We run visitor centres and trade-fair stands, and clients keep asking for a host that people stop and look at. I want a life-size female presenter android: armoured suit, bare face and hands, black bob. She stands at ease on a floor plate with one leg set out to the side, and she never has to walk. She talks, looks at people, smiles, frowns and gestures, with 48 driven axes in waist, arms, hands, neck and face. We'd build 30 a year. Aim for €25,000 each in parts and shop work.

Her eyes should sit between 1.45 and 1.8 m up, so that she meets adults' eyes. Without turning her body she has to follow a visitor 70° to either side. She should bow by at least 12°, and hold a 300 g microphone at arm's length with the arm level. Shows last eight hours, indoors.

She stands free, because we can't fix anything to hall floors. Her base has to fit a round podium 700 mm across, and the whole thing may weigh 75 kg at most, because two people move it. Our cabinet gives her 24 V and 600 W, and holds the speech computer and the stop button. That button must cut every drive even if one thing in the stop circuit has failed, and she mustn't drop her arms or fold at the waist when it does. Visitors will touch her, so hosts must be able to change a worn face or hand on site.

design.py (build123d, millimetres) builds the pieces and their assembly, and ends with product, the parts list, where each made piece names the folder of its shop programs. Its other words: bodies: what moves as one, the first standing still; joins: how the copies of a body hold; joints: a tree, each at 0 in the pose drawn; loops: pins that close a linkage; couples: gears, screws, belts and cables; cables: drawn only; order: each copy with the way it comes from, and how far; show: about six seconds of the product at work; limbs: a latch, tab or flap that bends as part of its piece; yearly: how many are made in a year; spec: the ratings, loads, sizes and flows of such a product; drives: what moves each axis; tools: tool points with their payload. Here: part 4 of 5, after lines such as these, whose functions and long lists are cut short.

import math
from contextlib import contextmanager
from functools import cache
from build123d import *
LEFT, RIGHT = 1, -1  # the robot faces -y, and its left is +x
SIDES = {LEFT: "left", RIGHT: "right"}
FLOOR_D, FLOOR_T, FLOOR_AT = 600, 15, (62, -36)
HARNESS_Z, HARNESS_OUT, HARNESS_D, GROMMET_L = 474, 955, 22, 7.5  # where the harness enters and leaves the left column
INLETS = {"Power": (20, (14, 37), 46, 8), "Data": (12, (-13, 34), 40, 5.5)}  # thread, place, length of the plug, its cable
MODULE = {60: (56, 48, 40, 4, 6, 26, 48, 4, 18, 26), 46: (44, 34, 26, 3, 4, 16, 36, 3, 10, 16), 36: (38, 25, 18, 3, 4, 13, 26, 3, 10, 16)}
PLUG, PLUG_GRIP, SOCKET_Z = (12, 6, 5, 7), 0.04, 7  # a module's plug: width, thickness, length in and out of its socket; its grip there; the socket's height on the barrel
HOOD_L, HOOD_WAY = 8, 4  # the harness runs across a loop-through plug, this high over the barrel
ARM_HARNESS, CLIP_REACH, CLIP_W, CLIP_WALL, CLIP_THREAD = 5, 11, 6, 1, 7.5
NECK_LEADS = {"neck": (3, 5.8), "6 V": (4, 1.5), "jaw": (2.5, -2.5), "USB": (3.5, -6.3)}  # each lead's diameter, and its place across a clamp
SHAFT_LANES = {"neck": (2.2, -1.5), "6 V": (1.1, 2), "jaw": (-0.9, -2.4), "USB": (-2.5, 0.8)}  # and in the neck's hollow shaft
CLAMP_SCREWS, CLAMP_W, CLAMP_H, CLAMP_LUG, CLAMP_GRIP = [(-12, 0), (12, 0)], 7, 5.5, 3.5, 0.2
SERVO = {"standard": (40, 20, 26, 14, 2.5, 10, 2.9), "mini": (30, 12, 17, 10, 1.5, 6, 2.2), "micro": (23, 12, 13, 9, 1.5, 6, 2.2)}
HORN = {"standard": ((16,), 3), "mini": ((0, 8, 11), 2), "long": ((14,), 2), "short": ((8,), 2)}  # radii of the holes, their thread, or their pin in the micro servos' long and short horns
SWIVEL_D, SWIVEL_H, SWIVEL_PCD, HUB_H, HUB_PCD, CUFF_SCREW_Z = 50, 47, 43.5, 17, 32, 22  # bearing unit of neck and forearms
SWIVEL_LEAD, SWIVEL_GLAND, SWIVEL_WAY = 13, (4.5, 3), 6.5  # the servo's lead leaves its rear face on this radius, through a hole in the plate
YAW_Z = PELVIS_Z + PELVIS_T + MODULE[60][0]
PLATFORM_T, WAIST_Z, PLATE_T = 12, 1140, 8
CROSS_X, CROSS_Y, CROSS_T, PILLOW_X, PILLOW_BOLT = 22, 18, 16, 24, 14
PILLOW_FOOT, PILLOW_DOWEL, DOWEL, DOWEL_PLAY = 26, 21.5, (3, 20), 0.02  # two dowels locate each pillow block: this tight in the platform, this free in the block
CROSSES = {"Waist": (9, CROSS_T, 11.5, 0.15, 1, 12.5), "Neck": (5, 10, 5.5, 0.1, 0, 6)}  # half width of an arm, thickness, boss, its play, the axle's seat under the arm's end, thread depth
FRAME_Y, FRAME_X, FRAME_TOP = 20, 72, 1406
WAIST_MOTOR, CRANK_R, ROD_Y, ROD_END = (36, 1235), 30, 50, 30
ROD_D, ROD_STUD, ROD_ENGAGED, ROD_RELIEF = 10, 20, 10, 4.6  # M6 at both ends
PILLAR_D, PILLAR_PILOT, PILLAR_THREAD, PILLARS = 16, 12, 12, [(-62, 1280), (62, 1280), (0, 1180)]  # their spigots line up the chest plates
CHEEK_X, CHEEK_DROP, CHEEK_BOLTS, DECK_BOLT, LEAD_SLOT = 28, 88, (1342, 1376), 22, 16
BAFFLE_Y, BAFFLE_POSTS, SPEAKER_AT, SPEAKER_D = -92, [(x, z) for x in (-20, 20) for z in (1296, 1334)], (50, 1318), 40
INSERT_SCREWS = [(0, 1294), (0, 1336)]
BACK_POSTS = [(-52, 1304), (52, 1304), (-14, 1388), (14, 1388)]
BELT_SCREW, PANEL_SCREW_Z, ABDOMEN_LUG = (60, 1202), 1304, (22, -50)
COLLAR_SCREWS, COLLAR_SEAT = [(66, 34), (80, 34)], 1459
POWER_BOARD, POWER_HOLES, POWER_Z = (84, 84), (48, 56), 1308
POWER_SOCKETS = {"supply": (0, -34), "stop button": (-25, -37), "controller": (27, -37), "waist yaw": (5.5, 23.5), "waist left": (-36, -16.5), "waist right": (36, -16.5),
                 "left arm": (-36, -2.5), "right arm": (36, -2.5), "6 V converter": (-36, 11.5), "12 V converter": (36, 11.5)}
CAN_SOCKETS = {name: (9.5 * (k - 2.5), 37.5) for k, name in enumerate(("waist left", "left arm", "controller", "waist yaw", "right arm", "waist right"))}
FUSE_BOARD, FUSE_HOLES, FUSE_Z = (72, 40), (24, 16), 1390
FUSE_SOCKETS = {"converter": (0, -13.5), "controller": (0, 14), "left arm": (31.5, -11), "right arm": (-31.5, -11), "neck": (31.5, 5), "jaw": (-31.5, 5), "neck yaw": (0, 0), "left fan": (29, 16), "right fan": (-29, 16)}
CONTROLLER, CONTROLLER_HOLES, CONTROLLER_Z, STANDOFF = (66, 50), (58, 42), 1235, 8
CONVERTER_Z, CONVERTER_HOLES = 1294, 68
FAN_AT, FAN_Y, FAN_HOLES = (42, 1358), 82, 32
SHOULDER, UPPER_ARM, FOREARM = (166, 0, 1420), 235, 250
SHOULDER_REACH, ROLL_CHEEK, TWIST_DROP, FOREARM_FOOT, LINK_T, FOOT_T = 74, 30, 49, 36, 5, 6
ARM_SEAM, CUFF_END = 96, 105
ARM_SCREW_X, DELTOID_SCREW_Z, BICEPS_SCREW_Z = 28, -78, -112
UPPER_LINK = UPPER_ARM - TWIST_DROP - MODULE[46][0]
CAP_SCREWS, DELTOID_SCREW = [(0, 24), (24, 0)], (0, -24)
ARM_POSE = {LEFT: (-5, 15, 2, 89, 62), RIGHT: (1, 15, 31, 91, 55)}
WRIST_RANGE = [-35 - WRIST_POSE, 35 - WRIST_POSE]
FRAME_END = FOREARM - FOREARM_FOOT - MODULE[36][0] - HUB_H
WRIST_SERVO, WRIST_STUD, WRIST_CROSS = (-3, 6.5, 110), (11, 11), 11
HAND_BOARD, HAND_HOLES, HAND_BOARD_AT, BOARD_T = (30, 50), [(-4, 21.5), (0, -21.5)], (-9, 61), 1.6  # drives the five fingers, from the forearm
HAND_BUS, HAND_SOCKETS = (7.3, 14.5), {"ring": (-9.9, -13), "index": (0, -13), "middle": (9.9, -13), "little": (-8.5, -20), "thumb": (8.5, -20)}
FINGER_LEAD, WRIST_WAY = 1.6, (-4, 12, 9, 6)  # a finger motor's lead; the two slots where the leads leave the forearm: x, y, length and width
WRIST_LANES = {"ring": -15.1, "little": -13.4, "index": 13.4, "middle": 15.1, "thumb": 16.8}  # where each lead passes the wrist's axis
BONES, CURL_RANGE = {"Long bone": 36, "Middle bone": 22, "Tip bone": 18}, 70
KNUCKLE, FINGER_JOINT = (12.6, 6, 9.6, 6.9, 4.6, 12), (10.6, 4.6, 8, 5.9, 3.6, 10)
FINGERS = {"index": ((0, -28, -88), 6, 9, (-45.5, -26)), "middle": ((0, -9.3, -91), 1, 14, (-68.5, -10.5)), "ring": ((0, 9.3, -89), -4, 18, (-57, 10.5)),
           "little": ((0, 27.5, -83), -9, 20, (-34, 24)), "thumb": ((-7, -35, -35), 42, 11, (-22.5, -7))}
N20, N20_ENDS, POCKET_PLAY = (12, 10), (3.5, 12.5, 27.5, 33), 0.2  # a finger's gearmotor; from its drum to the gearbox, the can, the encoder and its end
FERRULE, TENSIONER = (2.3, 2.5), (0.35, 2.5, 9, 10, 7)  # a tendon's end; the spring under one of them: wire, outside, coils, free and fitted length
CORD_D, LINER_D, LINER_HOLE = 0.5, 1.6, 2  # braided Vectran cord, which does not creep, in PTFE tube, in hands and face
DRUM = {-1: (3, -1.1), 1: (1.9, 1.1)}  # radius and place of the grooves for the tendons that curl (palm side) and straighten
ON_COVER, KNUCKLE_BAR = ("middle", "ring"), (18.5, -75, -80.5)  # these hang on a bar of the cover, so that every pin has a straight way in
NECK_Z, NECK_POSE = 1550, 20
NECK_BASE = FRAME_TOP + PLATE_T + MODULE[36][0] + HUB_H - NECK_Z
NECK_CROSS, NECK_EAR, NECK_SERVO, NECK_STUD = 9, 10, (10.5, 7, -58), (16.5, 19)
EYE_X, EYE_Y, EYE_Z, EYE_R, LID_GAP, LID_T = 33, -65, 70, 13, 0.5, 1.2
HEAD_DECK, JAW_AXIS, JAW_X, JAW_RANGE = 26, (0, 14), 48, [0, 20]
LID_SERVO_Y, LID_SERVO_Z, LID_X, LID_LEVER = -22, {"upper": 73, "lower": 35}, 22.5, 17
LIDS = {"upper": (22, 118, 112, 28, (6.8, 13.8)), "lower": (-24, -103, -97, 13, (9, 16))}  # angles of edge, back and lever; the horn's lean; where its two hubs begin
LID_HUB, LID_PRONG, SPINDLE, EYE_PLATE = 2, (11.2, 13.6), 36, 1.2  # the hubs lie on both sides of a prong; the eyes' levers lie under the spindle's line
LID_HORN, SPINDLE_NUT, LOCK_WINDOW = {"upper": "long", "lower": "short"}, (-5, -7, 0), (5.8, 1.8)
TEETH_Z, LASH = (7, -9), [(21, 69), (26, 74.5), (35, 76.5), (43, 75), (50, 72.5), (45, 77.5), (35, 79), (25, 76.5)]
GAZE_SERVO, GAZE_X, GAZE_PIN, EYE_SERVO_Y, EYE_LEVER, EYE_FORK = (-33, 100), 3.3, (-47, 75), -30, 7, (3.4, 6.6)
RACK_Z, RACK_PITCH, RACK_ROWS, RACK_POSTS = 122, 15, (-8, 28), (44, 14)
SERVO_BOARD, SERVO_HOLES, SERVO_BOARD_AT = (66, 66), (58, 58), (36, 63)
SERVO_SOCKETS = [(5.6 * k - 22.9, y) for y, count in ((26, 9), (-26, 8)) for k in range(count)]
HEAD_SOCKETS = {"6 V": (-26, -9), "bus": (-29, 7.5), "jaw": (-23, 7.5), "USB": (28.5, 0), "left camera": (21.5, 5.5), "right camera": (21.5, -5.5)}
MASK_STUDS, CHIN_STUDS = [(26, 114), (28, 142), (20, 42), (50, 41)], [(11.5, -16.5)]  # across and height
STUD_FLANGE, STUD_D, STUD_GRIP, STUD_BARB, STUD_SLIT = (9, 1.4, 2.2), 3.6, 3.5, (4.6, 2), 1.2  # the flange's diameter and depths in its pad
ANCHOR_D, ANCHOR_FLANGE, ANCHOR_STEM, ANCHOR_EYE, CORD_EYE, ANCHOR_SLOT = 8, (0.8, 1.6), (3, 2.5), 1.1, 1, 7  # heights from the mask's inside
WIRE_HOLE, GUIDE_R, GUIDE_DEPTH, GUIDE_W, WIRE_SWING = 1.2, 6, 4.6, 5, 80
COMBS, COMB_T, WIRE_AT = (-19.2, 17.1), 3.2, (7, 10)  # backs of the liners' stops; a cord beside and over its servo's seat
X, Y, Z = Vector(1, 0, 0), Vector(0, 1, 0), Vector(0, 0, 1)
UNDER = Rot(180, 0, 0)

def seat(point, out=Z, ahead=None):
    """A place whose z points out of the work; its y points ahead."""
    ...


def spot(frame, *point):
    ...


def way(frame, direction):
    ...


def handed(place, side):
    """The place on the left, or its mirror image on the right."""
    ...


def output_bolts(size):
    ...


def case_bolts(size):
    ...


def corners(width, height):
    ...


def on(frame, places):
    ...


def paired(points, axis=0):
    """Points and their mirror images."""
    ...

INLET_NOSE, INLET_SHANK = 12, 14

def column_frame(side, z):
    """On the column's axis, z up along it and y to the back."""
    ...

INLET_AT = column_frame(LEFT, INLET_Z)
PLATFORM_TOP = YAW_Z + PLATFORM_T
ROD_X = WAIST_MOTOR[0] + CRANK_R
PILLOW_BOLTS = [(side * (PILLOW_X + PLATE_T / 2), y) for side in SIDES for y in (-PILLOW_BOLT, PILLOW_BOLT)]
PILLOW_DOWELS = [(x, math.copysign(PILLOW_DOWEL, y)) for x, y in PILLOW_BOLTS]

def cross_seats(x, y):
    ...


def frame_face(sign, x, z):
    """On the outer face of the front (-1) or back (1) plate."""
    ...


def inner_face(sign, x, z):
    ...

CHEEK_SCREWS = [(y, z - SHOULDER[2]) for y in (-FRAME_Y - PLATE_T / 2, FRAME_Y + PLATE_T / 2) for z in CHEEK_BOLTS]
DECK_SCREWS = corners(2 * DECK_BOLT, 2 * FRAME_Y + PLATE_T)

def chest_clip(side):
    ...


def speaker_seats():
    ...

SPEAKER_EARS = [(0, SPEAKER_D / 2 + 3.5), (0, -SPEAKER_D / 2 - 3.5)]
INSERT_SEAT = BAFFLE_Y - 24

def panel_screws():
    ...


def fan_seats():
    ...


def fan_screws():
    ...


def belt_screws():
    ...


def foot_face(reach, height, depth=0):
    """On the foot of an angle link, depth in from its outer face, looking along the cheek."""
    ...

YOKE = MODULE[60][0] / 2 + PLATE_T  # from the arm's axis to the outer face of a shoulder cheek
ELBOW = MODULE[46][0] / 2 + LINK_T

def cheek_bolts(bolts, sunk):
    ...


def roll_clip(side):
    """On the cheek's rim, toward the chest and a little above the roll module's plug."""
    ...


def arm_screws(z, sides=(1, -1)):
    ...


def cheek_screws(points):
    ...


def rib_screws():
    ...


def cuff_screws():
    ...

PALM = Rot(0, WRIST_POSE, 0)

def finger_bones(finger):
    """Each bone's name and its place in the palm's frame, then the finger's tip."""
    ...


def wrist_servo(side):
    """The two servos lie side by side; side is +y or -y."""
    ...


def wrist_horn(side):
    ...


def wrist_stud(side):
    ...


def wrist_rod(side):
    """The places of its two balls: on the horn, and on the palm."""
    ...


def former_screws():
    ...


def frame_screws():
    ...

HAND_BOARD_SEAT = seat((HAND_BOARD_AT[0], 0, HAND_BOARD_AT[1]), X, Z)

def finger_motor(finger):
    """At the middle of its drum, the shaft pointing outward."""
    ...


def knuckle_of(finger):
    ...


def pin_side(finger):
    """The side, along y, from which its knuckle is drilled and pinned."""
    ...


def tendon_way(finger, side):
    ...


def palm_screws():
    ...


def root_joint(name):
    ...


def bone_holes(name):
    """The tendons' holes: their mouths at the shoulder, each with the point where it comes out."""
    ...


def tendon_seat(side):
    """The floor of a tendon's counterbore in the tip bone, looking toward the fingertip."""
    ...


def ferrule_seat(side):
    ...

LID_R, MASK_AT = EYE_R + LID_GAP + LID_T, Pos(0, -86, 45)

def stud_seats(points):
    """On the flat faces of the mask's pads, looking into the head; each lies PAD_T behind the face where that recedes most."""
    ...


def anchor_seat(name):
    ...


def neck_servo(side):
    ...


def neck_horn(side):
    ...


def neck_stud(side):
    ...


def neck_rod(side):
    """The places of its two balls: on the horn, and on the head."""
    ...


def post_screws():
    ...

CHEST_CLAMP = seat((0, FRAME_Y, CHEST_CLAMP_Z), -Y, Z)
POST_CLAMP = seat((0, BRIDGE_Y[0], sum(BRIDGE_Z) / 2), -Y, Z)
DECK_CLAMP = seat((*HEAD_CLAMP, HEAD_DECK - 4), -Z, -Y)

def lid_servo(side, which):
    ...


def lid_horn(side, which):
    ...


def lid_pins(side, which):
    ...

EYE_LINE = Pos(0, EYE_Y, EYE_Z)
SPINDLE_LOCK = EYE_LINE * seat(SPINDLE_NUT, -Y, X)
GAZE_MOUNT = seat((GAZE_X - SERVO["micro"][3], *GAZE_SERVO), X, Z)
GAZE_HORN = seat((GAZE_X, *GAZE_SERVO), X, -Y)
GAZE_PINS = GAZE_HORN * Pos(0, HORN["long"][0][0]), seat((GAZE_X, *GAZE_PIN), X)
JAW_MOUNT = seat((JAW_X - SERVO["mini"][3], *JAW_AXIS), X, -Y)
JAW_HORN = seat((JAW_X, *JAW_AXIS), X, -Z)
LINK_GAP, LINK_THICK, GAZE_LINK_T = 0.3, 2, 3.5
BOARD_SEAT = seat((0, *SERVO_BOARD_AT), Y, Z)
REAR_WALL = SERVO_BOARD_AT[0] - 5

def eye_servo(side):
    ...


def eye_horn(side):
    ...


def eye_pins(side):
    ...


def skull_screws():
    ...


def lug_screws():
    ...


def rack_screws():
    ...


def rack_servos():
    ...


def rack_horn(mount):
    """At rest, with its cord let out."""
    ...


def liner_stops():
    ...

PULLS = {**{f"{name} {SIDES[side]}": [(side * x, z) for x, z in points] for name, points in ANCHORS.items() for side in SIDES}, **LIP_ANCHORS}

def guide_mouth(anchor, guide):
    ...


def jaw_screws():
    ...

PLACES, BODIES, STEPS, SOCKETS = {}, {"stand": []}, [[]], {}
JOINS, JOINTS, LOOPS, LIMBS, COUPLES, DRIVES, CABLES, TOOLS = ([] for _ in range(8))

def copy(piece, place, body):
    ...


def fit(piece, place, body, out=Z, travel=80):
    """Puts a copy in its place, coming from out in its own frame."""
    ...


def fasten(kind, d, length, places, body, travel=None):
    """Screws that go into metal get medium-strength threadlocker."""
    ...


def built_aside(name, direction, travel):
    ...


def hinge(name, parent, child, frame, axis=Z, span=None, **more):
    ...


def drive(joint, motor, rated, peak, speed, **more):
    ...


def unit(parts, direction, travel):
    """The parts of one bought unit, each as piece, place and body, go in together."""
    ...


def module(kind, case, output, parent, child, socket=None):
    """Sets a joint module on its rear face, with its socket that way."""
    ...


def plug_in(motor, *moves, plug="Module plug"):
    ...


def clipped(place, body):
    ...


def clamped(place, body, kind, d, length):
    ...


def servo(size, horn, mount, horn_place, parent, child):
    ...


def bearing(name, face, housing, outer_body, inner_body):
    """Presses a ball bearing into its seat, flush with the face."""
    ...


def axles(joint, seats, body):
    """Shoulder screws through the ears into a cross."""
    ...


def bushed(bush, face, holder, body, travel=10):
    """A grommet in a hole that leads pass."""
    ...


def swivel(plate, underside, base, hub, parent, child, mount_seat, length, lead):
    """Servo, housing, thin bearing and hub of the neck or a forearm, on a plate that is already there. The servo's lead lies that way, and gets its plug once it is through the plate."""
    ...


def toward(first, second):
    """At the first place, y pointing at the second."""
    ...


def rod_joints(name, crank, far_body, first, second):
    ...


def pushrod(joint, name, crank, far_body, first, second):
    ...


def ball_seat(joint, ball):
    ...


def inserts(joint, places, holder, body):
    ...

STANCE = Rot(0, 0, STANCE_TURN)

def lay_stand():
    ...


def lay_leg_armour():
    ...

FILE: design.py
def lay_waist():
    base, centre = Pos(0, 0, YAW_Z), Pos(0, 0, WAIST_Z)
    with built_aside("yaw platform", Z, 60):
        platform = fit("Yaw platform", base, "waist")
        bushed("Wide bush", Pos(0, 0, PLATFORM_TOP), platform, "waist")
        JOINS.extend([fit("Dowel 3x20", place, "waist", Z, DOWEL[1]), platform, "press"] for place in on(base, PILLOW_DOWELS))
        for side in SIDES:
            place = seat((side * PILLOW_X, 0, WAIST_Z), X * side, Z)
            pillow = fit("Pillow block", place, "waist", Y, 30)
            bearing("608", place * UNDER, pillow, "waist", "waist cross")
        fasten("cap", 4, 16, on(base * Pos(0, 0, 5) * UNDER, PILLOW_BOLTS), "waist")
    fasten("cap", 4, 12, on(base * Pos(0, 0, PLATE_T - 1), output_bolts(60)), "waist")
    fit("Abdomen plate", Pos(), "waist", Z, 100)
    fasten("cap", 4, 16, [Pos(x, y, PLATFORM_TOP + 8) for x, y in paired([ABDOMEN_LUG])], "waist")
    sunk = CROSSES["Waist"][4]
    seats = on(centre, cross_seats(CROSS_X - sunk, CROSS_Y - sunk))
    with built_aside("chest frame", Z, 120):
        for sign, word in ((-1, "front"), (1, "back")):
            with built_aside(word + " plate", Y * sign, 40):
                plate = fit("Chest plate " + word, Pos(), "chest")
                bearing("608", inner_face(sign, 0, WAIST_Z), plate, "chest", "waist cross")
                inside = inner_face(sign, 0, CONVERTER_Z)
                fit("Converter 12 V" if sign < 0 else "Converter 6 V", inside, "chest", Z, 20)
                fasten("cap", 3, 8, [inside * Pos(side * CONVERTER_HOLES / 2, 0, 2) for side in SIDES], "chest")
                if sign > 0:
                    clamped(CHEST_CLAMP, "chest", "cap", 3, 10)
            if sign < 0:
                for x, z in PILLARS:
                    fit("Frame pillar", seat((x, 0, z), Y), "chest", Z, 30)
            fasten("cap", 4, 16, [frame_face(sign, x, z) for x, z in PILLARS], "chest")
        motors = {}
        for side, word in SIDES.items():
            case = inner_face(-1, side * WAIST_MOTOR[0], WAIST_MOTOR[1])
            crank = case * Pos(0, 0, MODULE[60][0]) * Rot(0, 0, 90 + 90 * side)
            motors[side] = module("Waist", case, crank, "chest", word + " crank", Z)
            fasten("cap", 4, 16, on(frame_face(-1, side * WAIST_MOTOR[0], WAIST_MOTOR[1]), case_bolts(60)), "chest")
            plug_in(motors[side], Y * (FRAME_Y - SOCKET_Z), Z * 160)  # down between the converters
            fit("Waist crank", crank, word + " crank", Z, 20)
            fasten("cap", 4, 10, on(crank * Pos(0, 0, PLATE_T - 4.5), output_bolts(60)), word + " crank")
            hinge(word + " waist crank", "chest", word + " crank", crank)
        fit("Waist cross", centre, "waist cross", -Z, 40)
        axles("Waist", seats[2:], "waist cross")
    axles("Waist", seats[:2], "waist cross")
    hinge("waist pitch", "waist", "waist cross", centre, X, [-5, 15])
    hinge("waist roll", "waist cross", "chest", centre, Y, [-10, 10])
    drive("waist pitch", motors[LEFT], 40, 90, 30, brake=True, **{"with": "waist roll"})
    drive("waist roll", motors[RIGHT], 30, 70, 30, brake=True, **{"with": "waist pitch"})
    for side, word in SIDES.items():
        high, low = (seat((side * ROD_X, ROD_Y, z), Y) for z in (WAIST_MOTOR[1], YAW_Z + PLATFORM_T / 2))
        with built_aside(word + " waist rod", Y, 40):
            fit("Waist rod", Pos(low.position + Z * (ROD_END + ROD_STUD - ROD_ENGAGED)), word + " waist rod")
            for ball, other, body, out in ((high, low, word + " crank", Z), (low, high, "waist", -Z)):
                fit("Lock nut", seat(ball.position - out * ROD_END, -out), word + " waist rod", -Z, 16)
                unit([("Rod end", toward(ball, other), word + " waist rod"), ("Waist ball", ball, body)], out, 15)
        fasten("cap", 6, 20, ball_seat("Waist", high), word + " crank")
        fasten("cap", 6, 25, ball_seat("Waist", low), "waist")
        rod_joints(word + " waist rod", word + " crank", "waist", high, low)


def boarded(piece, face, grid):
    for place in on(face, corners(*grid)):
        fit("Standoff", place, "chest", Z, 12)
    fit(piece, face * Pos(0, 0, STANDOFF), "chest", Z, 20)
    fasten("button", 3, 6, on(face * Pos(0, 0, STANDOFF + BOARD_T), corners(*grid)), "chest")


def arm_frames(side):
    """Of the left arm in that side's pose: after shoulder pitch, roll, twist, elbow, and at the wrist."""
    pitch, roll, twist, elbow, turn = ARM_POSE[side]
    frames = [Pos(*SHOULDER) * Rot(-pitch, 0, 0)]
    for move in (Rot(0, -roll, 0), Rot(0, 0, -twist), Pos(0, 0, -UPPER_ARM) * Rot(-elbow, 0, 0), Rot(0, 0, turn) * Pos(0, 0, -FOREARM)):
        frames.append(frames[-1] * move)
    return frames


def either(side):
    """Places a piece of the left limb on that side; a piece that is even about y = 0 is turned round for the right."""
    return lambda place, even=False: handed(place * Rot(0, 0, 90), side) * Rot(0, 0, -90) if even else handed(place, side)


def finger_pin(joint, place, side, holder, body):
    """Pressed straight through both cheeks of a fork; the tongue turns on it."""
    pin = fit("Knuckle pin" if joint is KNUCKLE else "Finger pin", place * seat((0, -side * joint[5] / 2, 0), Y * side), body, Z, joint[5] + 1)
    JOINS.append([pin, holder, "press"])


def lay_finger(side, palm, finger, holder, motor):
    word, curl = SIDES[side], FINGERS[finger][2]
    bones = [(name, either(side)(palm * place, True)) for name, place in finger_bones(finger)[0]]
    links = [word + " hand", *(f"{word} {finger} {k + 1}" for k in range(len(bones)))]
    with built_aside(f"{word} {finger}", way(bones[0][1], -Z), 20):
        names = []
        for k, (name, place) in enumerate(bones):
            names.append(fit(name, place, links[k + 1], -Z, 15))
            if k:
                finger_pin(FINGER_JOINT, place, 1, names[k - 1], links[k])
        # Each tendon ends in a crimped ferrule with a stopper knot behind it. The curling one bears on the bone, the straightening one on a spring that keeps both taut with 5 N
        tip = bones[-1][1]
        fit("Tendon spring", tip * tendon_seat(1), links[-1], Z, 12)
        for face in DRUM:
            fit("Tendon ferrule", tip * ferrule_seat(face), links[-1], Z, 8)
    finger_pin(KNUCKLE, bones[0][1], side * pin_side(finger), holder, links[0])
    # The drum takes in one tendon as it lets out the other. Free of load, the glove's spring shares the curl about evenly; on an object the joints wrap round it
    half, drawn_in = math.radians(CURL_RANGE / 2), 0
    for k, (name, place) in enumerate(bones):
        _, _, _, shoulder, offset, _ = root_joint(name)
        drawn_in += 2 * (shoulder * (1 - math.cos(half)) + offset * math.sin(half))
        hinge(links[k + 1], links[k], links[k + 1], place, Y, [-curl, CURL_RANGE - curl])
        if k:
            COUPLES.append({"follows": links[k + 1], "drive": links[1], "ratio": 1, "cable": True})
    radius = DRUM[-1][0] + CORD_D / 2
    COUPLES.append({"follows": f"{word} {finger} drum", "drive": links[1], "ratio": drawn_in / (2 * half * radius), "cable": True})
    # At the knuckle: the tendon's pull on its shortest lever, less a fifth for friction
    drive(links[1], motor, *(round(0.8 * torque * KNUCKLE[4] / radius, 2) for torque in (0.07, 0.25)), 110)


def lay_hand(side, wrist):
    word, at = SIDES[side], either(side)
    palm, body = wrist * PALM, word + " hand"
    frame = fit("Palm " + word, at(palm), body)
    inserts("Wrist", [at(palm * wrist_stud(s)) for s in SIDES], frame, body)
    motors = {}
    for finger in FINGERS:
        place = at(palm * finger_motor(finger))
        motors[finger] = unit([("Finger motor", place, body), ("Tendon drum", place, f"{word} {finger} drum")], way(at(palm), X * side), 25)
        hinge(f"{word} {finger} drum", body, f"{word} {finger} drum", place)
    for finger in FINGERS:
        if finger not in ON_COVER:
            lay_finger(side, palm, finger, frame, motors[finger])
    with built_aside(word + " palm cover", way(at(palm), X * side), 70):
        cover = fit("Palm cover " + word, at(palm), body)
        for finger in ON_COVER:
            lay_finger(side, palm, finger, cover, motors[finger])
    fasten("tapping", 2.2, 9.5, [at(palm * p) for p in palm_screws()], body)


def lay_forearm(side, wrist):
    word, at = SIDES[side], either(side)
    forearm, cross_body, hand = (f"{word} {name}" for name in ("forearm", "wrist cross", "hand"))
    out, palm = way(at(wrist), -Z), at(wrist * PALM)
    fit("Forearm frame", at(wrist, True), forearm, -Z, 60)
    fasten("cap", 3, 10, [at(wrist * p) for p in frame_screws()], forearm)
    motors = [servo("mini", "Mini", at(wrist * wrist_servo(s)), at(wrist * wrist_horn(s)), forearm, f"{word} wrist horn {k}") for k, s in enumerate(SIDES, 1)]
    board = at(wrist * HAND_BOARD_SEAT)
    fit("Hand board", board, forearm, Z, 30)
    fasten("tapping", 2.2, 6.5, on(board * Pos(0, 0, BOARD_T), HAND_HOLES), forearm)
    seats = on(palm, cross_seats(WRIST_CROSS / 2, WRIST_CROSS / 2))
    fit("Wrist cross", palm, cross_body, -Z, 20)
    axles("Wrist", seats[2:], cross_body)
    with built_aside(hand, way(palm, -Z), 30):
        lay_hand(side, wrist)
    axles("Wrist", seats[:2], cross_body)
    hinge(word + " wrist flexion", forearm, cross_body, palm, Y * side, WRIST_RANGE)
    hinge(word + " wrist deviation", cross_body, hand, palm, X, [-15, 15])
    drive(word + " wrist flexion", motors[0], 1, 2.2, 150, **{"with": word + " wrist deviation"})
    drive(word + " wrist deviation", motors[1], 1, 2.4, 150, **{"with": word + " wrist flexion"})
    for k, s in enumerate(SIDES, 1):
        horn, (first, second) = f"{word} wrist horn {k}", (at(wrist * p) for p in wrist_rod(s))
        hinge(horn, forearm, horn, at(wrist * wrist_horn(s)))
        pushrod("Wrist", f"{word} wrist rod {k}", horn, hand, first, second)
        fasten("cap", 2, 8, ball_seat("Wrist", first), horn)
        fasten("cap", 2, 12, ball_seat("Wrist", second), hand)
    fit("Forearm cover", at(wrist, True), forearm, X, 40)
    fasten("tapping", 2.2, 16, [at(wrist * p) for p in former_screws()], forearm)
    fit("Hand skin " + word, at(wrist), forearm, -Z, 340)
    TOOLS.append({"on": f"Palm {word}-1", "at": tuple(spot(palm, -20 * side, 0, -70)), "payload_kg": 0.3})


def lay_arm(side):
    word, at = SIDES[side], either(side)
    pitched, rolled, twisted, bent, wrist = arm_frames(side)
    shoulder, deltoid, upper, elbow, forearm = (f"{word} {name}" for name in ("shoulder", "deltoid", "upper arm", "elbow", "forearm"))
    plate = at(seat((CHEEK_X, *SHOULDER[1:]), X, Z))
    first, second = at(pitched * seat((0, -YOKE, 0), Y, X)), at(rolled * seat((0, YOKE, 0), -Y, Z))
    third, fourth = at(twisted * seat((-ELBOW, 0, -UPPER_ARM), X, -Z)), at(bent * seat((ELBOW, 0, 0), -X, Z))
    with built_aside(word + " shoulder drive", X * side, 60):
        fit("Shoulder plate", plate, "chest")
        motors = [module("Shoulder", plate * Pos(0, 0, PLATE_T), first * foot_face(SHOULDER_REACH, YOKE), "chest", shoulder, -Z)]
        fasten("cap", 4, 10, on(plate, cheek_bolts(case_bolts(60), 4.5)), "chest")
        clipped(plate * chest_clip(side), "chest")
    fasten("cap", 4, 16, on(plate * Pos(0, 0, PLATE_T), CHEEK_SCREWS), "chest")
    plug_in(motors[0])
    fit("Side panel " + word, Pos(), "chest", X * side)
    fasten("button", 4, 12, [at(p) for p in panel_screws()], "chest")
    bushed("Wide bush", first * foot_face(SHOULDER_REACH, YOKE, PLATE_T), fit("Shoulder bracket", first, shoulder, Y, 30), shoulder)
    fasten("cap", 4, 10, on(first * foot_face(SHOULDER_REACH, YOKE, 3.5), output_bolts(60)), shoulder)
    with built_aside(word + " arm", way(first, Z), 12):
        fit("Arm bracket", second, deltoid)
        twist = module("Arm", second * foot_face(TWIST_DROP, YOKE) * UNDER, third * foot_face(UPPER_LINK, ELBOW), deltoid, upper, way(at(rolled), -X * side))
        fasten("cap", 3, 10, on(second * foot_face(TWIST_DROP, YOKE, 4.5), case_bolts(46)), deltoid)
        motors += [module("Shoulder", second * Pos(0, 0, PLATE_T), first * Pos(0, 0, PLATE_T) * UNDER, deltoid, shoulder, way(at(rolled), -X * side)), twist]
        fasten("cap", 4, 10, on(second, cheek_bolts(case_bolts(60), 4.5)), deltoid)
        bushed("Twist bush", third * foot_face(UPPER_LINK, ELBOW, FOOT_T), fit("Upper arm link", third, upper, Y, 30), upper)
        fasten("cap", 3, 12, on(third * foot_face(UPPER_LINK, ELBOW, FOOT_T), output_bolts(46)), upper)
        motors.append(module("Arm", third * Pos(0, 0, LINK_T), fourth * Pos(0, 0, LINK_T) * UNDER, upper, elbow, way(at(twisted), Z)))
        fasten("cap", 3, 8, on(third, cheek_bolts(case_bolts(46), 3)), upper)
        for motor in motors[1:]:
            plug_in(motor, plug="Through plug")
        clipped(second * roll_clip(side), deltoid)
        with built_aside(word + " forearm drive", way(fourth, -Z), 70):
            link, inside = fit("Forearm link", fourth, elbow), fourth * foot_face(FOREARM_FOOT, ELBOW, FOOT_T)
            motors.append(swivel(link, inside, fourth * foot_face(FOREARM_FOOT, ELBOW) * UNDER, at(wrist * Pos(0, 0, FRAME_END + HUB_H) * UNDER * Rot(0, 0, 45)), elbow, forearm, inside, 12, way(at(bent), Y)))
        fasten("cap", 3, 8, on(fourth, cheek_bolts(output_bolts(46), 3)), elbow)
        cuff = fit("Cuff", at(bent), elbow, -Z, 130)
        fasten("button", 3, 10, [at(bent * p) for p in cuff_screws()], elbow)
        JOINS.append([fit("Cuff ring", at(bent * Pos(0, 0, -CUFF_END)), elbow, -Z, 20), cuff, "glue"])
        lay_forearm(side, wrist)
        for piece, sign in (("front", -1), ("back", 1)):
            fit(f"Upper arm {piece} {word}", at(twisted), upper, Y * sign, 45)
        fasten("tapping", 2.9, 22, [at(twisted * p) for p in rib_screws()], upper)
        fasten("tapping", 2.9, 16, [at(twisted * p) for p in arm_screws(BICEPS_SCREW_Z, (1,))], upper)
    fasten("cap", 4, 10, on(first, cheek_bolts(output_bolts(60), 4.5)), shoulder)
    for piece, sign in (("back", 1), ("front", -1)):
        fit(f"Deltoid {piece} {word}", at(rolled), deltoid, Y * sign, 50)
    fasten("tapping", 2.9, 16, [at(rolled * p) for p in arm_screws(DELTOID_SCREW_Z)], deltoid)
    fit("Shoulder cap " + word, at(rolled), deltoid, Vector(side, 0, 1).normalized(), 70)
    fasten("button", 3, 10, [at(rolled * p) for p in cheek_screws([DELTOID_SCREW, *CAP_SCREWS])], deltoid)
    axes = [("shoulder pitch", "chest", shoulder, pitched, -X, (-20, 110), 15, 34, 90), ("shoulder roll", shoulder, deltoid, rolled, -Y * side, (0, 70), 15, 34, 90),
            ("arm twist", deltoid, upper, twisted * Pos(0, 0, UPPER_LINK - UPPER_ARM), -Z * side, (-60, 60), 5, 11, 120), ("elbow", upper, elbow, bent, -X, (0, 115), 6, 11, 120),
            ("forearm twist", elbow, forearm, wrist * Pos(0, 0, FRAME_END + HUB_H), Z * side, (-80, 80), 2, 4, 150)]
    for (name, parent, child, frame, axis, span, *rating), posed, motor in zip(axes, ARM_POSE[side], motors):
        hinge(f"{word} {name}", parent, child, at(frame), axis, [end - posed for end in span])
        drive(f"{word} {name}", motor, *rating)


HEAD_AT = Pos(0, 0, NECK_Z) * Rot(0, 0, NECK_POSE)


def linked(name, piece, pins, horn, horn_body, lever, lever_body, pin="Link pin", thickness=LINK_THICK):
    """A flat link from a servo's horn to a lever, on two pressed pins."""
    first, second = on(HEAD_AT, pins)
    link = copy(piece, toward(first, second) * Pos(0, 0, LINK_GAP), name)
    STEPS[-1].append({"put": [link], "path": [tuple(way(first, Z) * 1.5), tuple(way(HEAD_AT, -Y) * 70)] if "lower" in name else [tuple(way(first, Z) * 4)]})
    for place, holder, body in ((first, horn, horn_body), (second, lever, lever_body)):
        JOINS.append([fit(pin, place * Pos(0, 0, thickness + LINK_GAP + 0.2), body, Z, thickness + 4), holder, "press"])
    hinge(name, horn_body, name, first)
    LOOPS.append({"between": [name, lever_body], "at": tuple(second.position), "axis": tuple(way(second, Z))})


def face_servo(name, horn, mount, horn_place, parent, span=None):
    motor = servo("micro", horn, HEAD_AT * mount, HEAD_AT * horn_place, parent, name)
    hinge(name, parent, name, HEAD_AT * horn_place, Z, span)
    return motor


def lay_head():
    line = HEAD_AT * EYE_LINE
    frame = fit("Head frame", HEAD_AT, "head")
    inserts("Neck", [HEAD_AT * neck_stud(side) for side in SIDES], frame, "head")
    for face in cross_seats(NECK_EAR + 5, NECK_EAR + 5)[2:]:
        bearing("684", HEAD_AT * face, frame, "head", "neck cross")
    clamped(HEAD_AT * DECK_CLAMP, "head", "tapping", 2.9, 9.5)
    fit("Neck cross", HEAD_AT, "neck cross", -Z, 20)
    axles("Neck", on(HEAD_AT, cross_seats(NECK_CROSS, NECK_CROSS)[2:]), "neck cross")
    lids = {(side, which): f"{SIDES[side]} {which} lid" for side in SIDES for which in LIDS}
    motors = {name: face_servo(name + " horn", LID_HORN[key[1]].title(), lid_servo(*key), lid_horn(*key), "head") for key, name in lids.items()}
    cradle = fit("Eye cradle", line, "eye cradle", Z, 60)
    spindle = fit("Dowel 2x36", line * seat((-SPINDLE / 2, 0, 0), X), "head", Z, SPINDLE)
    hinge("eye pitch", "head", "eye cradle", line, X, [-20, 20])
    motor = face_servo("gaze horn", "Long", GAZE_MOUNT, GAZE_HORN, "head")
    linked("gaze link", "Gaze link", GAZE_PINS, motor[1], "gaze horn", cradle, "eye cradle", "Long pin", GAZE_LINK_T)
    drive("eye pitch", motor, 0.19, 0.5, 400)
    for side, word in SIDES.items():
        eye, body = HEAD_AT * Pos(side * EYE_X, EYE_Y, EYE_Z), word + " eye"
        motor = face_servo(body + " horn", "Short", eye_servo(side), eye_horn(side), "eye cradle")
        carrier = fit("Eye carrier", eye, body, -Y, 20)
        JOINS.append([fit("Link pin", eye * Pos(0, 0, 0.2 - EYE_PLATE), "eye cradle", Z, 8), cradle, "press"])
        linked(body + " link", "Eye link", eye_pins(side), motor[1], body + " horn", carrier, body)
        hinge(body + " yaw", "eye cradle", body, eye, Z, [-30, 30])
        drive(body + " yaw", motor, 0.13, 0.35, 500)
        ball = eye * seat((0, 0, 0), -Y, Z * side)
        JOINS.append([unit([("Eyeball", ball, body), ("Eye camera", ball, body)], way(ball, Z), 25)[0], carrier, "glue"])
    for (side, which), name in lids.items():  # the spindle is pushed aside while a lid goes in
        shell = fit(f"{which.title()} lid {SIDES[side]}", line, name, Z if which == "upper" else -Z, 14)
        STEPS[-1][-1]["aside"] = {spindle: tuple(way(line, X * (EYE_FORK[1] - SPINDLE / 2) * side))}
        linked(name + " link", which.title() + " lid link", lid_pins(side, which), motors[name][1], name + " horn", shell, name)
        hinge(name, "head", name, line * Pos(side * 10, 0, 0), X if which == "upper" else -X, [0, 45 if which == "upper" else 15])
        drive(name, motors[name], *((0.19, 0.5, 450) if which == "upper" else (0.3, 0.8, 250)))
    fit("Nut", HEAD_AT * SPINDLE_LOCK, "head", -X, 8)
    fit("Set screw", HEAD_AT * SPINDLE_LOCK * Pos(0, 0, 2), "head", Z, 12)  # locks the spindle
    with built_aside("servo rack", Z, 50):
        fit("Servo rack", HEAD_AT, "head")
        for name, mount in zip(PULLS, rack_servos()):
            drive(name, face_servo(name, "Short", mount, rack_horn(mount), "head", [0, WIRE_SWING]), 0.15, 0.4, 500)
    fasten("tapping", 2.9, 13, on(HEAD_AT, rack_screws()), "head")
    fit("Servo board", HEAD_AT * BOARD_SEAT, "head", Z, 20)
    fasten("tapping", 2.9, 9.5, on(HEAD_AT * BOARD_SEAT * Pos(0, 0, BOARD_T), corners(*SERVO_HOLES)), "head")
    motor = servo("mini", "Mini", HEAD_AT * JAW_MOUNT, HEAD_AT * JAW_HORN, "head", "jaw")
    with built_aside("skull front", way(HEAD_AT, -Y), 110):
        skull = fit("Skull front", HEAD_AT, "head")
        JOINS.append([fit("Teeth", HEAD_AT * Pos(0, 0, TEETH_Z[0]) * Rot(0, 180, 0), "head", Z, 15), skull, "glue"])
    fasten("tapping", 2.9, 9.5, on(HEAD_AT, lug_screws()), "head")
    with built_aside("jaw", -Z, 50):
        jaw = fit("Jaw", HEAD_AT, "jaw")
        JOINS.append([fit("Teeth", HEAD_AT * Pos(0, 0, TEETH_Z[1]), "jaw", Z, 15), jaw, "glue"])
    fasten("cap", 2, 6, on(HEAD_AT, jaw_screws()), "jaw")
    JOINS.append([fit("Long pin", HEAD_AT * seat((-JAW_X - 3.2, *JAW_AXIS), -X), "head", Z, 12), frame, "press"])
    hinge("jaw", "head", "jaw", HEAD_AT * JAW_HORN, Z, JAW_RANGE)
    drive("jaw", motor, 0.6, 1.2, 200)
    return skull, jaw


def lay_neck():
    deck, hub = Pos(0, 0, FRAME_TOP), HEAD_AT * Pos(0, 0, NECK_BASE - HUB_H) * Rot(0, 0, 45)
    with built_aside("neck drive", Z, 70):
        motor = swivel(fit("Neck deck", deck, "chest"), deck * UNDER, deck * Pos(0, 0, PLATE_T), hub, "chest", "neck", deck * Pos(0, 0, 3.5) * UNDER, 10, X)
    fasten("cap", 4, 16, on(deck * Pos(0, 0, PLATE_T), DECK_SCREWS), "chest")
    hinge("neck yaw", "chest", "neck", hub, Z, [-50 - NECK_POSE, 50 - NECK_POSE])
    drive("neck yaw", motor, 2, 4, 120)
    post = fit("Neck post", HEAD_AT, "neck", Z, 30)
    fasten("button", 3, 8, on(HEAD_AT, post_screws()), "neck")
    seats = on(HEAD_AT, cross_seats(NECK_CROSS, NECK_CROSS))
    for face in cross_seats(NECK_EAR + 5, NECK_EAR + 5)[:2]:
        bearing("684", HEAD_AT * face, post, "neck", "neck cross")
    motors, rods = [], {side: on(HEAD_AT, neck_rod(side)) for side in SIDES}
    for side, word in SIDES.items():
        horn = word + " neck horn"
        motors.append(servo("standard", "Neck", HEAD_AT * neck_servo(side), HEAD_AT * neck_horn(side), "neck", horn))
        hinge(horn, "neck", horn, HEAD_AT * neck_horn(side))
    clamped(HEAD_AT * POST_CLAMP, "neck", "tapping", 2.9, 9.5)
    for side, word in SIDES.items():
        pushrod("Neck", word + " neck rod", word + " neck horn", "head", *rods[side])
        fasten("cap", 3, 12, ball_seat("Neck", rods[side][0]), word + " neck horn")
    fit("Neck skin", Pos(0, 0, NECK_Z), "chest", Z, 160)
    with built_aside("head", Z, 60):
        skull, jaw = lay_head()
    axles("Neck", seats[:2], "neck cross")
    for side in SIDES:
        fasten("cap", 3, 16, ball_seat("Neck", rods[side][1]), "head")
    hinge("neck pitch", "neck", "neck cross", HEAD_AT, X, [-25, 25])
    hinge("neck roll", "neck cross", "head", HEAD_AT, Y, [-15, 15])
    drive("neck pitch", motors[0], 3, 7, 90, **{"with": "neck roll"})
    drive("neck roll", motors[1], 3, 7, 90, **{"with": "neck pitch"})
    with built_aside("mask", way(HEAD_AT, -Y), 120):
        mask = fit("Face skin", HEAD_AT * MASK_AT, "head")
        anchors = {fit("Face anchor", HEAD_AT * anchor_seat(name), "head", -Z, 6): z for name, ((_, z), _) in PULLS.items()}
        studs = [fit("Mask stud", HEAD_AT * place, "head", Z, 8) for place in stud_seats(MASK_STUDS)]
        chin_studs = [fit("Mask stud", HEAD_AT * place, "jaw", Z, 8) for place in stud_seats(CHIN_STUDS)]  # moulded in like the others; they carry the chin with the jaw
    JOINS.extend([insert, mask, "overmould"] for insert in [*anchors, *studs])
    JOINS.extend([*([stud, skull, "snap"] for stud in studs), *([stud, jaw, "snap"] for stud in chin_studs)])
    LIMBS.append({"name": "chin", "of": mask, "box": [tuple(spot(MASK_AT.inverse(), *p)) for p in ((-90, -110, -60), (90, 20, 0))], "at": tuple(spot(HEAD_AT, 0, *JAW_AXIS)), "axis": tuple(way(HEAD_AT, X)),
                  "range": JAW_RANGE, "with": [anchor for anchor, z in anchors.items() if z < 0]})
    LOOPS.append({"between": ["chin", "jaw"], "type": "ball", "at": tuple(spot(HEAD_AT * stud_seats(CHIN_STUDS)[0], 0, 0, STUD_GRIP / 2))})
    JOINS.extend([fit("Lashes " + word, HEAD_AT, "head", -Y, 20), mask, "glue"] for word in SIDES.values())  # with one-part silicone adhesive
    back = fit("Skull back", HEAD_AT, "head", Y, 90)  # till now the horns are open, and the cords are tied off there; untied, they let the mask come away
    fasten("tapping", 2.9, 13, on(HEAD_AT, skull_screws()), "head")
    return back


def lay_armour():
    with built_aside("back shell", Y, 90):
        fit("Back shell", Pos(), "chest")
        for place in fan_seats():
            fit("Fan", place, "chest", Z, 30)
        fasten("tapping", 2.9, 16, [p * Pos(0, 0, 10) for p in fan_screws()], "chest")
    fasten("cap", 4, 12, [frame_face(1, x, z) * Pos(0, 0, 6) for x, z in BACK_POSTS], "chest")
    for side, word in SIDES.items():
        fit("Collar " + word, Pos(), "chest", Z, 30)
        fasten("tapping", 2.9, 13, [Pos(side * x, y, COLLAR_SEAT + 4) for x, y in COLLAR_SCREWS], "chest", 30)
    with built_aside("breastplate", -Y, 100):
        fit("Breastplate", Pos(), "chest")
        for place in speaker_seats():
            fit("Speaker", place, "chest", Z, 70)
            fasten("tapping", 2.2, 6.5, on(place * Pos(0, 0, 1.5), SPEAKER_EARS), "chest")
    fasten("cap", 4, 12, [frame_face(-1, x, z) * Pos(0, 0, 6) for x, z in BAFFLE_POSTS], "chest")
    fit("Chest insert", Pos(), "chest", -Y, 50)
    fasten("tapping", 2.9, 9.5, [seat((x, INSERT_SEAT - 3, z), -Y) for x, z in INSERT_SCREWS], "chest")


# ---------------------------------------------------------------- cables and tendons
def run(body, frame, *points):
    return [(body, spot(frame, *p)) for p in points]


def cable(d, *runs, finish="black rubber"):
    bodies, points = zip(*(p for r in runs for p in r))
    headings = [(b - a).normalized() for a, b in zip([points[0], *points], [*points[1:], points[-1]])]
    CABLES.append({"d": d, "finish": finish, "through": [[body, tuple(p), tuple(h)] for body, p, h in zip(bodies, points, headings)]})


def harness(d, *runs, finish="black rubber"):
    """Straight from point to point, with an arc in each corner: six diameters in radius where there is room, and nowhere under three."""
    bodies, points = zip(*(p for r in runs for p in r))
    legs = [b - a for a, b in zip(points, points[1:])]
    turns = [0, *(math.radians(u.get_angle(v)) for u, v in zip(legs, legs[1:])), 0]
    room = [leg.length / (math.tan(a / 2) + math.tan(b / 2) + 1e-9) for leg, a, b in zip(legs, turns, turns[1:])]
    through = [(bodies[0], points[0], legs[0].normalized())]
    for k, turn in enumerate(turns[1:], 1):
        ahead = legs[k - 1].normalized()
        if turn < 0.01:
            through.append((bodies[k], points[k], ahead))
            continue
        radius, inward, steps = min(room[k - 1], room[k], 6 * d), ahead.cross(legs[k]).cross(ahead).normalized(), math.ceil(turn / 0.7)
        centre = points[k] - ahead * radius * math.tan(turn / 2) + inward * radius
        for sin, cos in ((math.sin(turn * i / steps), math.cos(turn * i / steps)) for i in range(steps + 1)):
            through.append((bodies[k], centre + (ahead * sin - inward * cos) * radius, ahead * cos + inward * sin))
    kept = through[:1]
    for point in through[1:-1]:
        kept += [point] * all((point[1] - other[1]).length > 0.5 for other in (kept[-1], through[-1]))
    CABLES.append({"d": d, "finish": finish, "through": [[body, tuple(p), tuple(h)] for body, p, h in kept + through[-1:]]})


def passing(body, middle, ahead, *steps):
    """Points on the axis of a clip, a clamp or a plug."""
    return [(body, middle + ahead * step) for step in steps]


HERE = Pos()
PLUG_Y = FRAME_Y + PLATE_T + STANDOFF + 11  # the backs of the plugs on the power board
PAIR, SERVO_LEAD = ("red", "black"), ("brown", "red", "orange")


def ribbon(d, colours, *runs, apart=X):
    """Single leads side by side."""
    for k, colour in enumerate(colours):
        cable(d, *([(body, p + apart * d * (k - (len(colours) - 1) / 2)) for body, p in r] for r in runs), finish=colour + " rubber")


def out_of(socket, reach=11):
    """The first points of a lead that is plugged into the power board."""
    x, z = -socket[0], POWER_Z + socket[1]
    return [(x, PLUG_Y, z), (x, PLUG_Y + reach, z)]


def fused(name, reach):
    """The first points of a lead that is plugged into the fuse board."""
    x, z = FUSE_SOCKETS[name]
    return passing("chest", Vector(x, -PLUG_Y, FUSE_Z + z), -Y, 0, reach)

def plug_of(motor, reach=4):
    """The last points of a lead that is plugged into a joint module."""
    place, body = SOCKETS[motor]
    return run(body, place, (0, 0, PLUG[3] + reach), (0, 0, PLUG[3]))


def hood_of(motor, ahead, *steps):
    place, body = SOCKETS[motor]
    return passing(body, spot(place, 0, 0, HOOD_WAY), ahead, *steps)


def chest(*points):
    return run("chest", HERE, *points)


def wire_body():
    supply = out_of(POWER_SOCKETS["supply"])
    for kind, k, last in (("Power", 1, [(4, 64, 1230), (2, 72, 1256), (0, 66, 1271), supply[0]]), ("Data", -1, [(-4, -44, 1170), (-4, -42, 1200), (-4, -42, 1211)])):
        _, (x, y), length, d = INLETS[kind]
        floor, c = d / 2 + 0.2, k * (7.1 - d / 2)  # side by side in the grommets
        plate = FLOOR_T + floor
        cable(d, run("stand", HERE, (-420, 250 + 8 * k, floor), (-300, 205 + 8 * k, floor), (-205, 178 + 8 * k, plate - 2), (-140, 162 + 6 * k, plate + 2), (-35, 140 + 8 * k, plate + 1), (20, 136 + 8 * k, plate + 4), (78, 126 + 8 * k, 44), (144 + 6 * k, 108 + 6 * k, 118)),
              run("stand", STANCE * INLET_AT, (x / 2 - 46, 88 + 5 * k, -190), (x - 10, y + 31, -105), (x - 1, y + 8.5, -length - 18), (x, y, -length)))
        cable(d, run("stand", STANCE * INLET_AT, (x, y, INLET_SHANK), (x * 0.8, y + 5, INLET_SHANK + 14)), run("stand", STANCE * column_frame(LEFT, HARNESS_Z), (c, 38, -6), (c, 26, 0), (c, 13, 0), (c, -5, 22), (c, -4, 80)),
              run("stand", STANCE * column_frame(LEFT, HARNESS_OUT), (4, c, -80), (5, c, -22), (-13, c, 0), (-26, c, 0)),
              run("stand", STANCE, (30, c, 956), (2.5, c, 980), (2.5, c, 1005)), run("waist", HERE, (2.5, c, YAW_Z), (4 * k, 8 * k, 1088), (4 * k, 32 * k, 1104)),
              chest((4 * k, 50 * k, 1130), *last))
    cable(3, chest(supply[0], (4, 62, 1270), (14, 64, 1268), *out_of(POWER_SOCKETS["stop button"])[::-1]))  # the stop button's two loops, out of the power lead
    cable(4, chest(*out_of(POWER_SOCKETS["waist yaw"]), (-8, 70, 1316), (-10, 70, 1262), (-5, 58, 1230), (-4, 50, 1130)), run("waist", HERE, (-4, 30, 1102), (-5.5, 4, 1086), (-5.5, 0, YAW_Z)),
          run("stand", STANCE, (-5.5, 0, 1030), (-5.5, 0, 1000), (-5, 14, 984), (0, 44, 985), (0, 61, 1000), (0, 56, 1016)), plug_of("Yaw module-1"))
    top, terminals = CONTROLLER_Z + 24, CONVERTER_Z + 18  # of the controller's sockets, and of the converters
    harness(4, chest(*out_of(POWER_SOCKETS["controller"], 26), (-17, 75, 1367), (0, 28, 1371), (-11, 0, 1368), (-7, -42, 1366), (-2, -42, top)))  # supply, relays and their senses
    harness(3, chest(*out_of(CAN_SOCKETS["controller"], 12), (3, 59, 1371), (3, 24, 1369), (11, 0, 1370), (7, -42, 1366), (2.5, -42, top)))
    harness(3, chest((8, -42, top), (10.5, -46, 1330), (-11, -67, 1382)), fused("controller", 16.5)[::-1])  # RS-485
    for colour, side in zip(PAIR, SIDES):  # 12 V to the fuse board
        x, z = side * 3.6, FUSE_Z + FUSE_SOCKETS["converter"][1]
        harness(3, chest((x, -10, terminals), (x, -10, 1357), (x, -70, 1357), (x, -70, z), (x, -PLUG_Y, z)), finish=colour + " rubber")
    for name, socket in CAN_SOCKETS.items():  # each of the five leads to the joint modules has a CAN pair, which parts from it at the board
        if name != "controller":
            first, last = out_of(socket), out_of(POWER_SOCKETS[name])
            cable(3, chest(*first, ((first[0][0] + last[0][0]) / 2, PLUG_Y + 19, (first[0][2] + last[0][2]) / 2), *last[::-1]))
    harness(4, chest(*out_of(POWER_SOCKETS["6 V converter"], 23), (11.5, 64, 1366.5), (6, 8, 1360), (18, 8, 1330), (18, 11, terminals)))
    harness(4, chest(*out_of(POWER_SOCKETS["12 V converter"], 12), (-7.5, 60, 1361), (-6, 16, 1361), (-13, -10, 1356), (-14, -13, terminals)))
    for k, (side, word) in enumerate(SIDES.items(), 1):
        mirrored = lambda *points: chest(*((side * x, y, z) for x, y, z in points))
        cable(4, chest(*out_of(POWER_SOCKETS["waist " + word])), mirrored((54, 58, 1290), (66, 44, 1300), (65, 34, 1319), (58, 18, 1323), (48, -2, 1310), (38, -11, 1290)), plug_of(f"Waist module-{k}"))
        ribbon(1.2, PAIR, fused(word + " fan", 6), mirrored((42, -58, 1402), (58, -44, 1384), (62, -10, 1370), (58, 30, 1368), (36, 54, 1372), (16, 68, 1366), (FAN_AT[0] - 26, FAN_Y - 6, FAN_AT[1] + 1), (FAN_AT[0] - 20, FAN_Y - 5, FAN_AT[1])), apart=Z * 2)
        ribbon(1.2, PAIR, mirrored((18, -42, top), (24, -48, 1276), (42, -62, 1300), (SPEAKER_AT[0], BAFFLE_Y + 18, SPEAKER_AT[1] - 5)), apart=X * 2)


def wire_arm(side):
    word, at = SIDES[side], either(side)
    pitched, rolled, twisted, bent, wrist = arm_frames(side)
    along = lambda link, frame, *points: run(f"{word} {link}" if link else "chest", at(frame), *((side * x, y, z) for x, y, z in points))
    hand, down, back = wrist * PALM, way(at(rolled), -Z), way(at(twisted), Y)
    pitch, roll, twist, elbow = (f"{kind} module-{k + 2 * (side == RIGHT)}" for kind in ("Shoulder", "Arm") for k in (1, 2))
    clips = PLACES["Cable clip"][2 * (side == RIGHT):]
    first, second = (spot(place, CLIP_REACH, 0, ARM_HARNESS / 2 + CLIP_WALL) for place in clips[:2])
    # 24 V and CAN keep their full section to every module; 12 V and RS-485 run beside them to the forearm. Loose cores in a braided sleeve, which twist in the hollow shafts
    harness(4.5, chest(*out_of(POWER_SOCKETS[word + " arm"], 22)), along("", HERE, (54, 66, 1342), (50, 16, 1350)), plug_of(pitch, 22))
    harness(3, fused(word + " arm", 11), along("", HERE, (47, -56, 1350), (37, -27, 1328)), passing("chest", first, Z, -29, 0))
    # Between its two clips the harness twists with the pitch, and rises in a loop that pays out as the arm rolls
    harness(ARM_HARNESS, chest(*out_of(POWER_SOCKETS[word + " arm"], 19)), along("", HERE, (68, 61, 1328), (57, 16, 1332)), passing("chest", first, Z, -33, 10), along("", HERE, (31, 0, 1389), (31, 0, 1423), (47, 0, 1426)),
            along("shoulder", pitched, (-SHOULDER_REACH - 16, 0, 0), (-53, -7, -4), (-45, -10, 25)), passing(word + " deltoid", second, way(clips[1], -Y * side), -20, 8), hood_of(roll, down, 0))
    harness(4.5, hood_of(roll, down, 0, 22), hood_of(twist, way(at(rolled), Y), 24, 0))
    harness(ARM_HARNESS, hood_of(roll, down, 0, 17), along("deltoid", rolled, (-20, 8, -34), (2, -1, -34), (0, 0, -80)), along("upper arm", twisted, (0, 0, -102), (1, -4, -149), (0, -21.5, -184)), hood_of(elbow, back, -23, 0))
    harness(4, hood_of(elbow, back, 0, 19), along("upper arm", twisted, (0, 38, -220), (-7, 62, -243), (-26, 55, -284)),  # the loop at the elbow
            along("elbow", bent, (-44, 46, -42), (-46, 5, -30), (1, -0.5, -24), (2, 0, -38)), along("forearm", wrist, (0, 0, FRAME_END + 20), (0, -1, 160), (-13.5, 1.5, 146), (-14, 6.5, 134)))
    harness(2.5, along("elbow", bent, (0, SWIVEL_LEAD, SWIVEL_GLAND[1] - FOREARM_FOOT), (0, SWIVEL_LEAD, -25), (-16, 12, -24), (-28, 4, -26), (-40, 8.5, -30.5)))  # the swivel's lead is spliced into the loop
    harness(2.5, along("forearm", wrist, (-18, 9, 134), (-18, 9, 143), (-11, -7, 143), (-11, -7, 134)))  # from one wrist servo to the other
    x, z, top = HAND_BOARD_AT[0] + BOARD_T, HAND_BOARD_AT[1], WRIST_SERVO[2] - SERVO["mini"][5]
    y, low = side * HAND_BUS[0], z + HAND_BUS[1]
    harness(2.5, along("forearm", wrist, (-13, y, top), (-13, y, low + 16), (x + 18, y, low + 16), (x + 18, y, low), (x + 10, y, low)))
    for finger, (y, high) in HAND_SOCKETS.items():  # each motor's lead lies in a wave across the wrist's axis, and follows it through its whole range
        lane, (w, v) = WRIST_LANES[finger], FINGERS[finger][3]
        v -= math.copysign(sum(N20_ENDS[2:]) / 2, v)
        harness(FINGER_LEAD, along("forearm", wrist, (x + 6, y, z + high), (x + 15.5, y, z + high), (7.5, lane, 31.5), (-2, lane, 29), (-14.5, lane, 14)),
                along("hand", hand, (12, lane, -5), (-15, lane, -11), *[(-15, lane, -24), (-12, lane, -40)] * (finger == "ring"), (-11.5, v, w), (-N20[0] / 2, v, w)))
    for finger in FINGERS:
        for face in DRUM:
            points = tendon_way(finger, face)
            tendon = along(finger + " drum", hand, points[0]) + along("hand", hand, *points[1:]) + along("hand", hand * knuckle_of(finger), (face * KNUCKLE[4], 0, KNUCKLE[3]))
            for k, (name, place) in enumerate(finger_bones(finger)[0], 1):
                mouth, out = bone_holes(name)[face]
                over = [(mouth.X - 0.4, 0, 1), (mouth.X - 0.4, 0, -1)] * (face > 0)
                tendon += along(f"{finger} {k}", hand * place, *over, mouth, mouth + (out - mouth) / 5, out)
            cable(CORD_D, tendon[:-1], along(f"{finger} {k}", hand * place, *(spot(ferrule_seat(face), 0, 0, z) for z in (0, FERRULE[1]))), finish="white fabric")
            if len(points) > 2:
                cable(LINER_D, along("hand", hand, (points[0] + points[1] * 2) / 3, *points[1:]), finish="white plastic")


def wire_neck():
    """Four separate leads. Each twists over the 130 mm from the chest's clamp to the hub, and all but the neck servos' bow out between the neck post's clamp and the head's."""
    head, neck = (lambda *points, body=body: run(body, HEAD_AT, *points) for body in ("head", "neck"))
    into = lambda name, reach: head(*((-HEAD_SOCKETS[name][0], SERVO_BOARD_AT[0] + 8 + y, SERVO_BOARD_AT[1] + HEAD_SOCKETS[name][1]) for y in (reach, 0)))
    x, y, z = NECK_SERVO
    rear, top = y - SERVO["standard"][2], z + SERVO["standard"][0] - SERVO["standard"][5]

    def held(name, body, clamp, before, after):
        (d, across), half = NECK_LEADS[name], math.copysign(CLAMP_W / 2, after)
        return passing(body, spot(clamp, across, 0, d / 2 - CLAMP_GRIP), way(clamp, Y), before, -half, half, after)

    def rising(name, before, after):
        u, v = SHAFT_LANES[name]
        return [*held(name, "chest", CHEST_CLAMP, before, 7), *chest((u, v, 1372), (u, v, FRAME_TOP)), *neck((u, v, NECK_BASE - 12), (u, v, NECK_BASE + 10.5 + v * 0.7)), *held(name, "neck", HEAD_AT * POST_CLAMP, -21, after)]

    def bowed(name, after):
        across = NECK_LEADS[name][1]
        return [*neck((across - 3, -34, -27)), *head((across - 6, -37, 10), (across - 29, -12, 8)), *held(name, "head", HEAD_AT * DECK_CLAMP, 6, -after)]

    harness(NECK_LEADS["6 V"][0], chest((1.5, 15, CONVERTER_Z + 18), (1.5, 15, 1322)), rising("6 V", -5.5, 13), bowed("6 V", 22), head((-12, 66, 40), (13, 70, 46)), into("6 V", 17))
    harness(NECK_LEADS["jaw"][0], fused("jaw", 18), chest((-58, -46, 1355), (-46, -28, 1321.5), (-15, 2, 1326)), rising("jaw", -12.5, 5), bowed("jaw", 15.5), head((-16, 65, 47), (12, 67, 65.5)), into("bus", 17))
    harness(NECK_LEADS["USB"][0], chest((-8, -42, CONTROLLER_Z + 24), (-7, -47, 1298), (-37, -44, 1319), (-29, 0, 1320)), rising("USB", -13.5, 5.5), bowed("USB", 16), head((-31.5, 60, 34)), into("USB", 17))
    harness(NECK_LEADS["neck"][0], fused("neck", 23), chest((54, -57, 1359), (41, -27, 1319.5), (12, 2, 1325)), rising("neck", -16, 7), neck((8, -32.5, -39.5), (x + 3, -28, -31), (x + 3, rear, -31)))
    harness(3, neck((x, -14, top), (x, -14, top + x), (-x, -14, top + x), (-x, -14, top)))  # from one neck servo to the other
    harness(2.5, chest((SWIVEL_LEAD, 0, FRAME_TOP + PLATE_T - SWIVEL_GLAND[1]), (SWIVEL_LEAD, 0, 1392), (4, -14, 1372), (-2, -34, 1365), (14, -62, 1366)), fused("neck yaw", 14)[::-1])


def wire_head():
    head = lambda *points: run("head", HEAD_AT, *points)
    back, middle = SERVO_BOARD_AT[0] + 8, SERVO_BOARD_AT[1]  # of the plugs on the servo board
    loom = back + 9
    upper, lower = ([(-x, back, middle + z) for x, z in SERVO_SOCKETS if z * side > 0] for side in (1, -1))
    lead = lambda *runs: ribbon(1, SERVO_LEAD, *runs, apart=way(HEAD_AT, X))
    plugged = lambda x, y, z: head((x, back - 2, 102), (x, loom, 98), *[(x, loom + 6, z + 12)] * (z < middle), (x, loom - 2, z + 1), (x, y, z))
    into = lambda name: head(*((-HEAD_SOCKETS[name][0], y, middle + HEAD_SOCKETS[name][1]) for y in (loom, back)))
    for side, word in SIDES.items():
        mirrored = lambda body, *points: run(body, HEAD_AT, *((side * x, y, z) for x, y, z in points))
        over, plugs = mirrored("head", (16, 22, 94), (14, REAR_WALL - 1, 101)), lower[:3] if side == LEFT else lower[:4:-1]
        for z, plug in zip(LID_SERVO_Z.values(), plugs):
            lead(mirrored("head", (2.8, LID_SERVO_Y + 17, z), (2.8, 3, z + 0.5), (6, 11, z + 7), (13, 17, 86)), over, plugged(*plug))
        lead(mirrored("eye cradle", (EYE_X - 6.8, -14, 63), (26, -2, 68)), mirrored("head", (22, 12, 84)), over, plugged(*plugs[2]))
        cable(2.5, mirrored(word + " eye", (EYE_X, EYE_Y - 4, EYE_Z + 4), (EYE_X, EYE_Y + 8, EYE_Z + 5)), mirrored("head", (30, -30, 80), (24, 8, 88)), over, head((-16, loom + 3, 100), (-20, loom + 9, 80)), into(word + " camera"))
    lead(head((-15, -27, 102), (-11, -16, 100), (4, -4, 100), (8, 20, 102)), plugged(*lower[3]))  # gaze servo
    cable(3, head((26, 6, 12), (30, 10, 15), (30.5, 13.5, 25), (35, 20, 31), (45, 24, 34), (52, 32, 38), (44, loom - 3, 41), (28, loom + 9, 50), (23, loom + 8, 64)), into("jaw"))
    for (name, (anchor, (x, z))), mount, stop, plug in zip(PULLS.items(), rack_servos(), liner_stops(), [*upper[::-2], *upper[7:4:-2], lower[4], *upper[3::-2]]):
        u, v, _ = mount.position
        lead(head((u, v + 10, RACK_Z - 13), (u, v + 16, 103)), plugged(*plug))
        side, mouth, body = math.copysign(1, x or u), HEAD_AT * guide_mouth(anchor, (x, z)), "jaw" if z < 0 else "head"
        over = head((u + WIRE_AT[0], 0, RACK_Z + 16), (u + WIRE_AT[0], -22, RACK_Z + 16)) * (v > 0)
        down = head((x * 0.7, -42, RACK_Z + 4)) if z > EYE_Z else head((side * 46, -32, RACK_Z + 4), (side * 55, -30, 96), (side * 56, -30, 70), (side * 50, -42, 38), (side * 42, -46, 24), *[(side * 26, -46, 8)] * (z < 0), *[(side * 16, -56, 22)] * (z > 0 and not x))
        bend = [(0, -1 - GUIDE_R * math.sin(math.radians(a)), GUIDE_R * (math.cos(math.radians(a)) - 1)) for a in (90, 60, 30, 0)]
        liner = run("head", HEAD_AT * stop, (0, 0, -COMB_T / 2), (0, 0, 0), (0, 0, 3)) + over + down + run(body, mouth, (0, -1 - GUIDE_R, -2 * GUIDE_R), *bend)
        cable(LINER_D, liner, finish="white plastic")
        cable(CORD_D, run(name, HEAD_AT * rack_horn(mount), (0, HORN["short"][0][0], 0.5)), liner, run(body, mouth, (0, 1, 0)), run(body, HEAD_AT * anchor_seat(name), (0, 0, -ANCHOR_EYE)), finish="white fabric")


lay_stand()
lay_waist()
lay_leg_armour()
boarded("Power board", frame_face(1, 0, POWER_Z), POWER_HOLES)
boarded("Controller", frame_face(-1, 0, CONTROLLER_Z), CONTROLLER_HOLES)
boarded("Fuse board", frame_face(-1, 0, FUSE_Z), FUSE_HOLES)
fit("Rib plate", Pos(), "chest", -Y)
fit("Belt", Pos(), "chest", -Y, 150)
fasten("cap", 4, 70, belt_screws(), "chest")
for side in SIDES:
    lay_arm(side)
skull_back = lay_neck()
lay_armour()
JOINS.append([fit("Wig", HEAD_AT, "head", Z, 260), skull_back, "glue"])  # double-sided wig tape, which peels off for service
wire_body()
wire_neck()
wire_head()
for side in SIDES:
    wire_arm(side)

ARMOUR = {"material": "PA12", "finish": "#63676e paint", "inside": "black paint"}  # gunmetal
GUNMETAL = {"material": "PA12", "finish": ARMOUR["finish"]}
PALE, WHITE, BLACK = ({"material": "PA12", "finish": finish} for finish in ("#b4b8bf paint", "#dfe2e6 paint", "black paint"))
NYLON, LID = ({"material": "PA12", "finish": finish} for finish in ("#d9d6cc plastic", "#d8a98f paint"))
SILICONE = {"material": "silicone", "finish": "#e6bba4 plastic"}
ANODISED, HIGH_TENSILE = ({"material": f"aluminium {grade}-T6", "finish": "black anodised aluminium"} for grade in (6061, 7075))


GREET = {"waist yaw": -18, "neck yaw": -40, "neck roll": 5, "left eye yaw": -12, "right eye yaw": -12, "jaw": 5, "right shoulder pitch": 28, "right shoulder roll": 22, "right arm twist": -65, "right elbow": 14,
         "right forearm twist": 15, "left elbow": -35, "left forearm twist": -40, "smile left": 60, "smile right": 60}
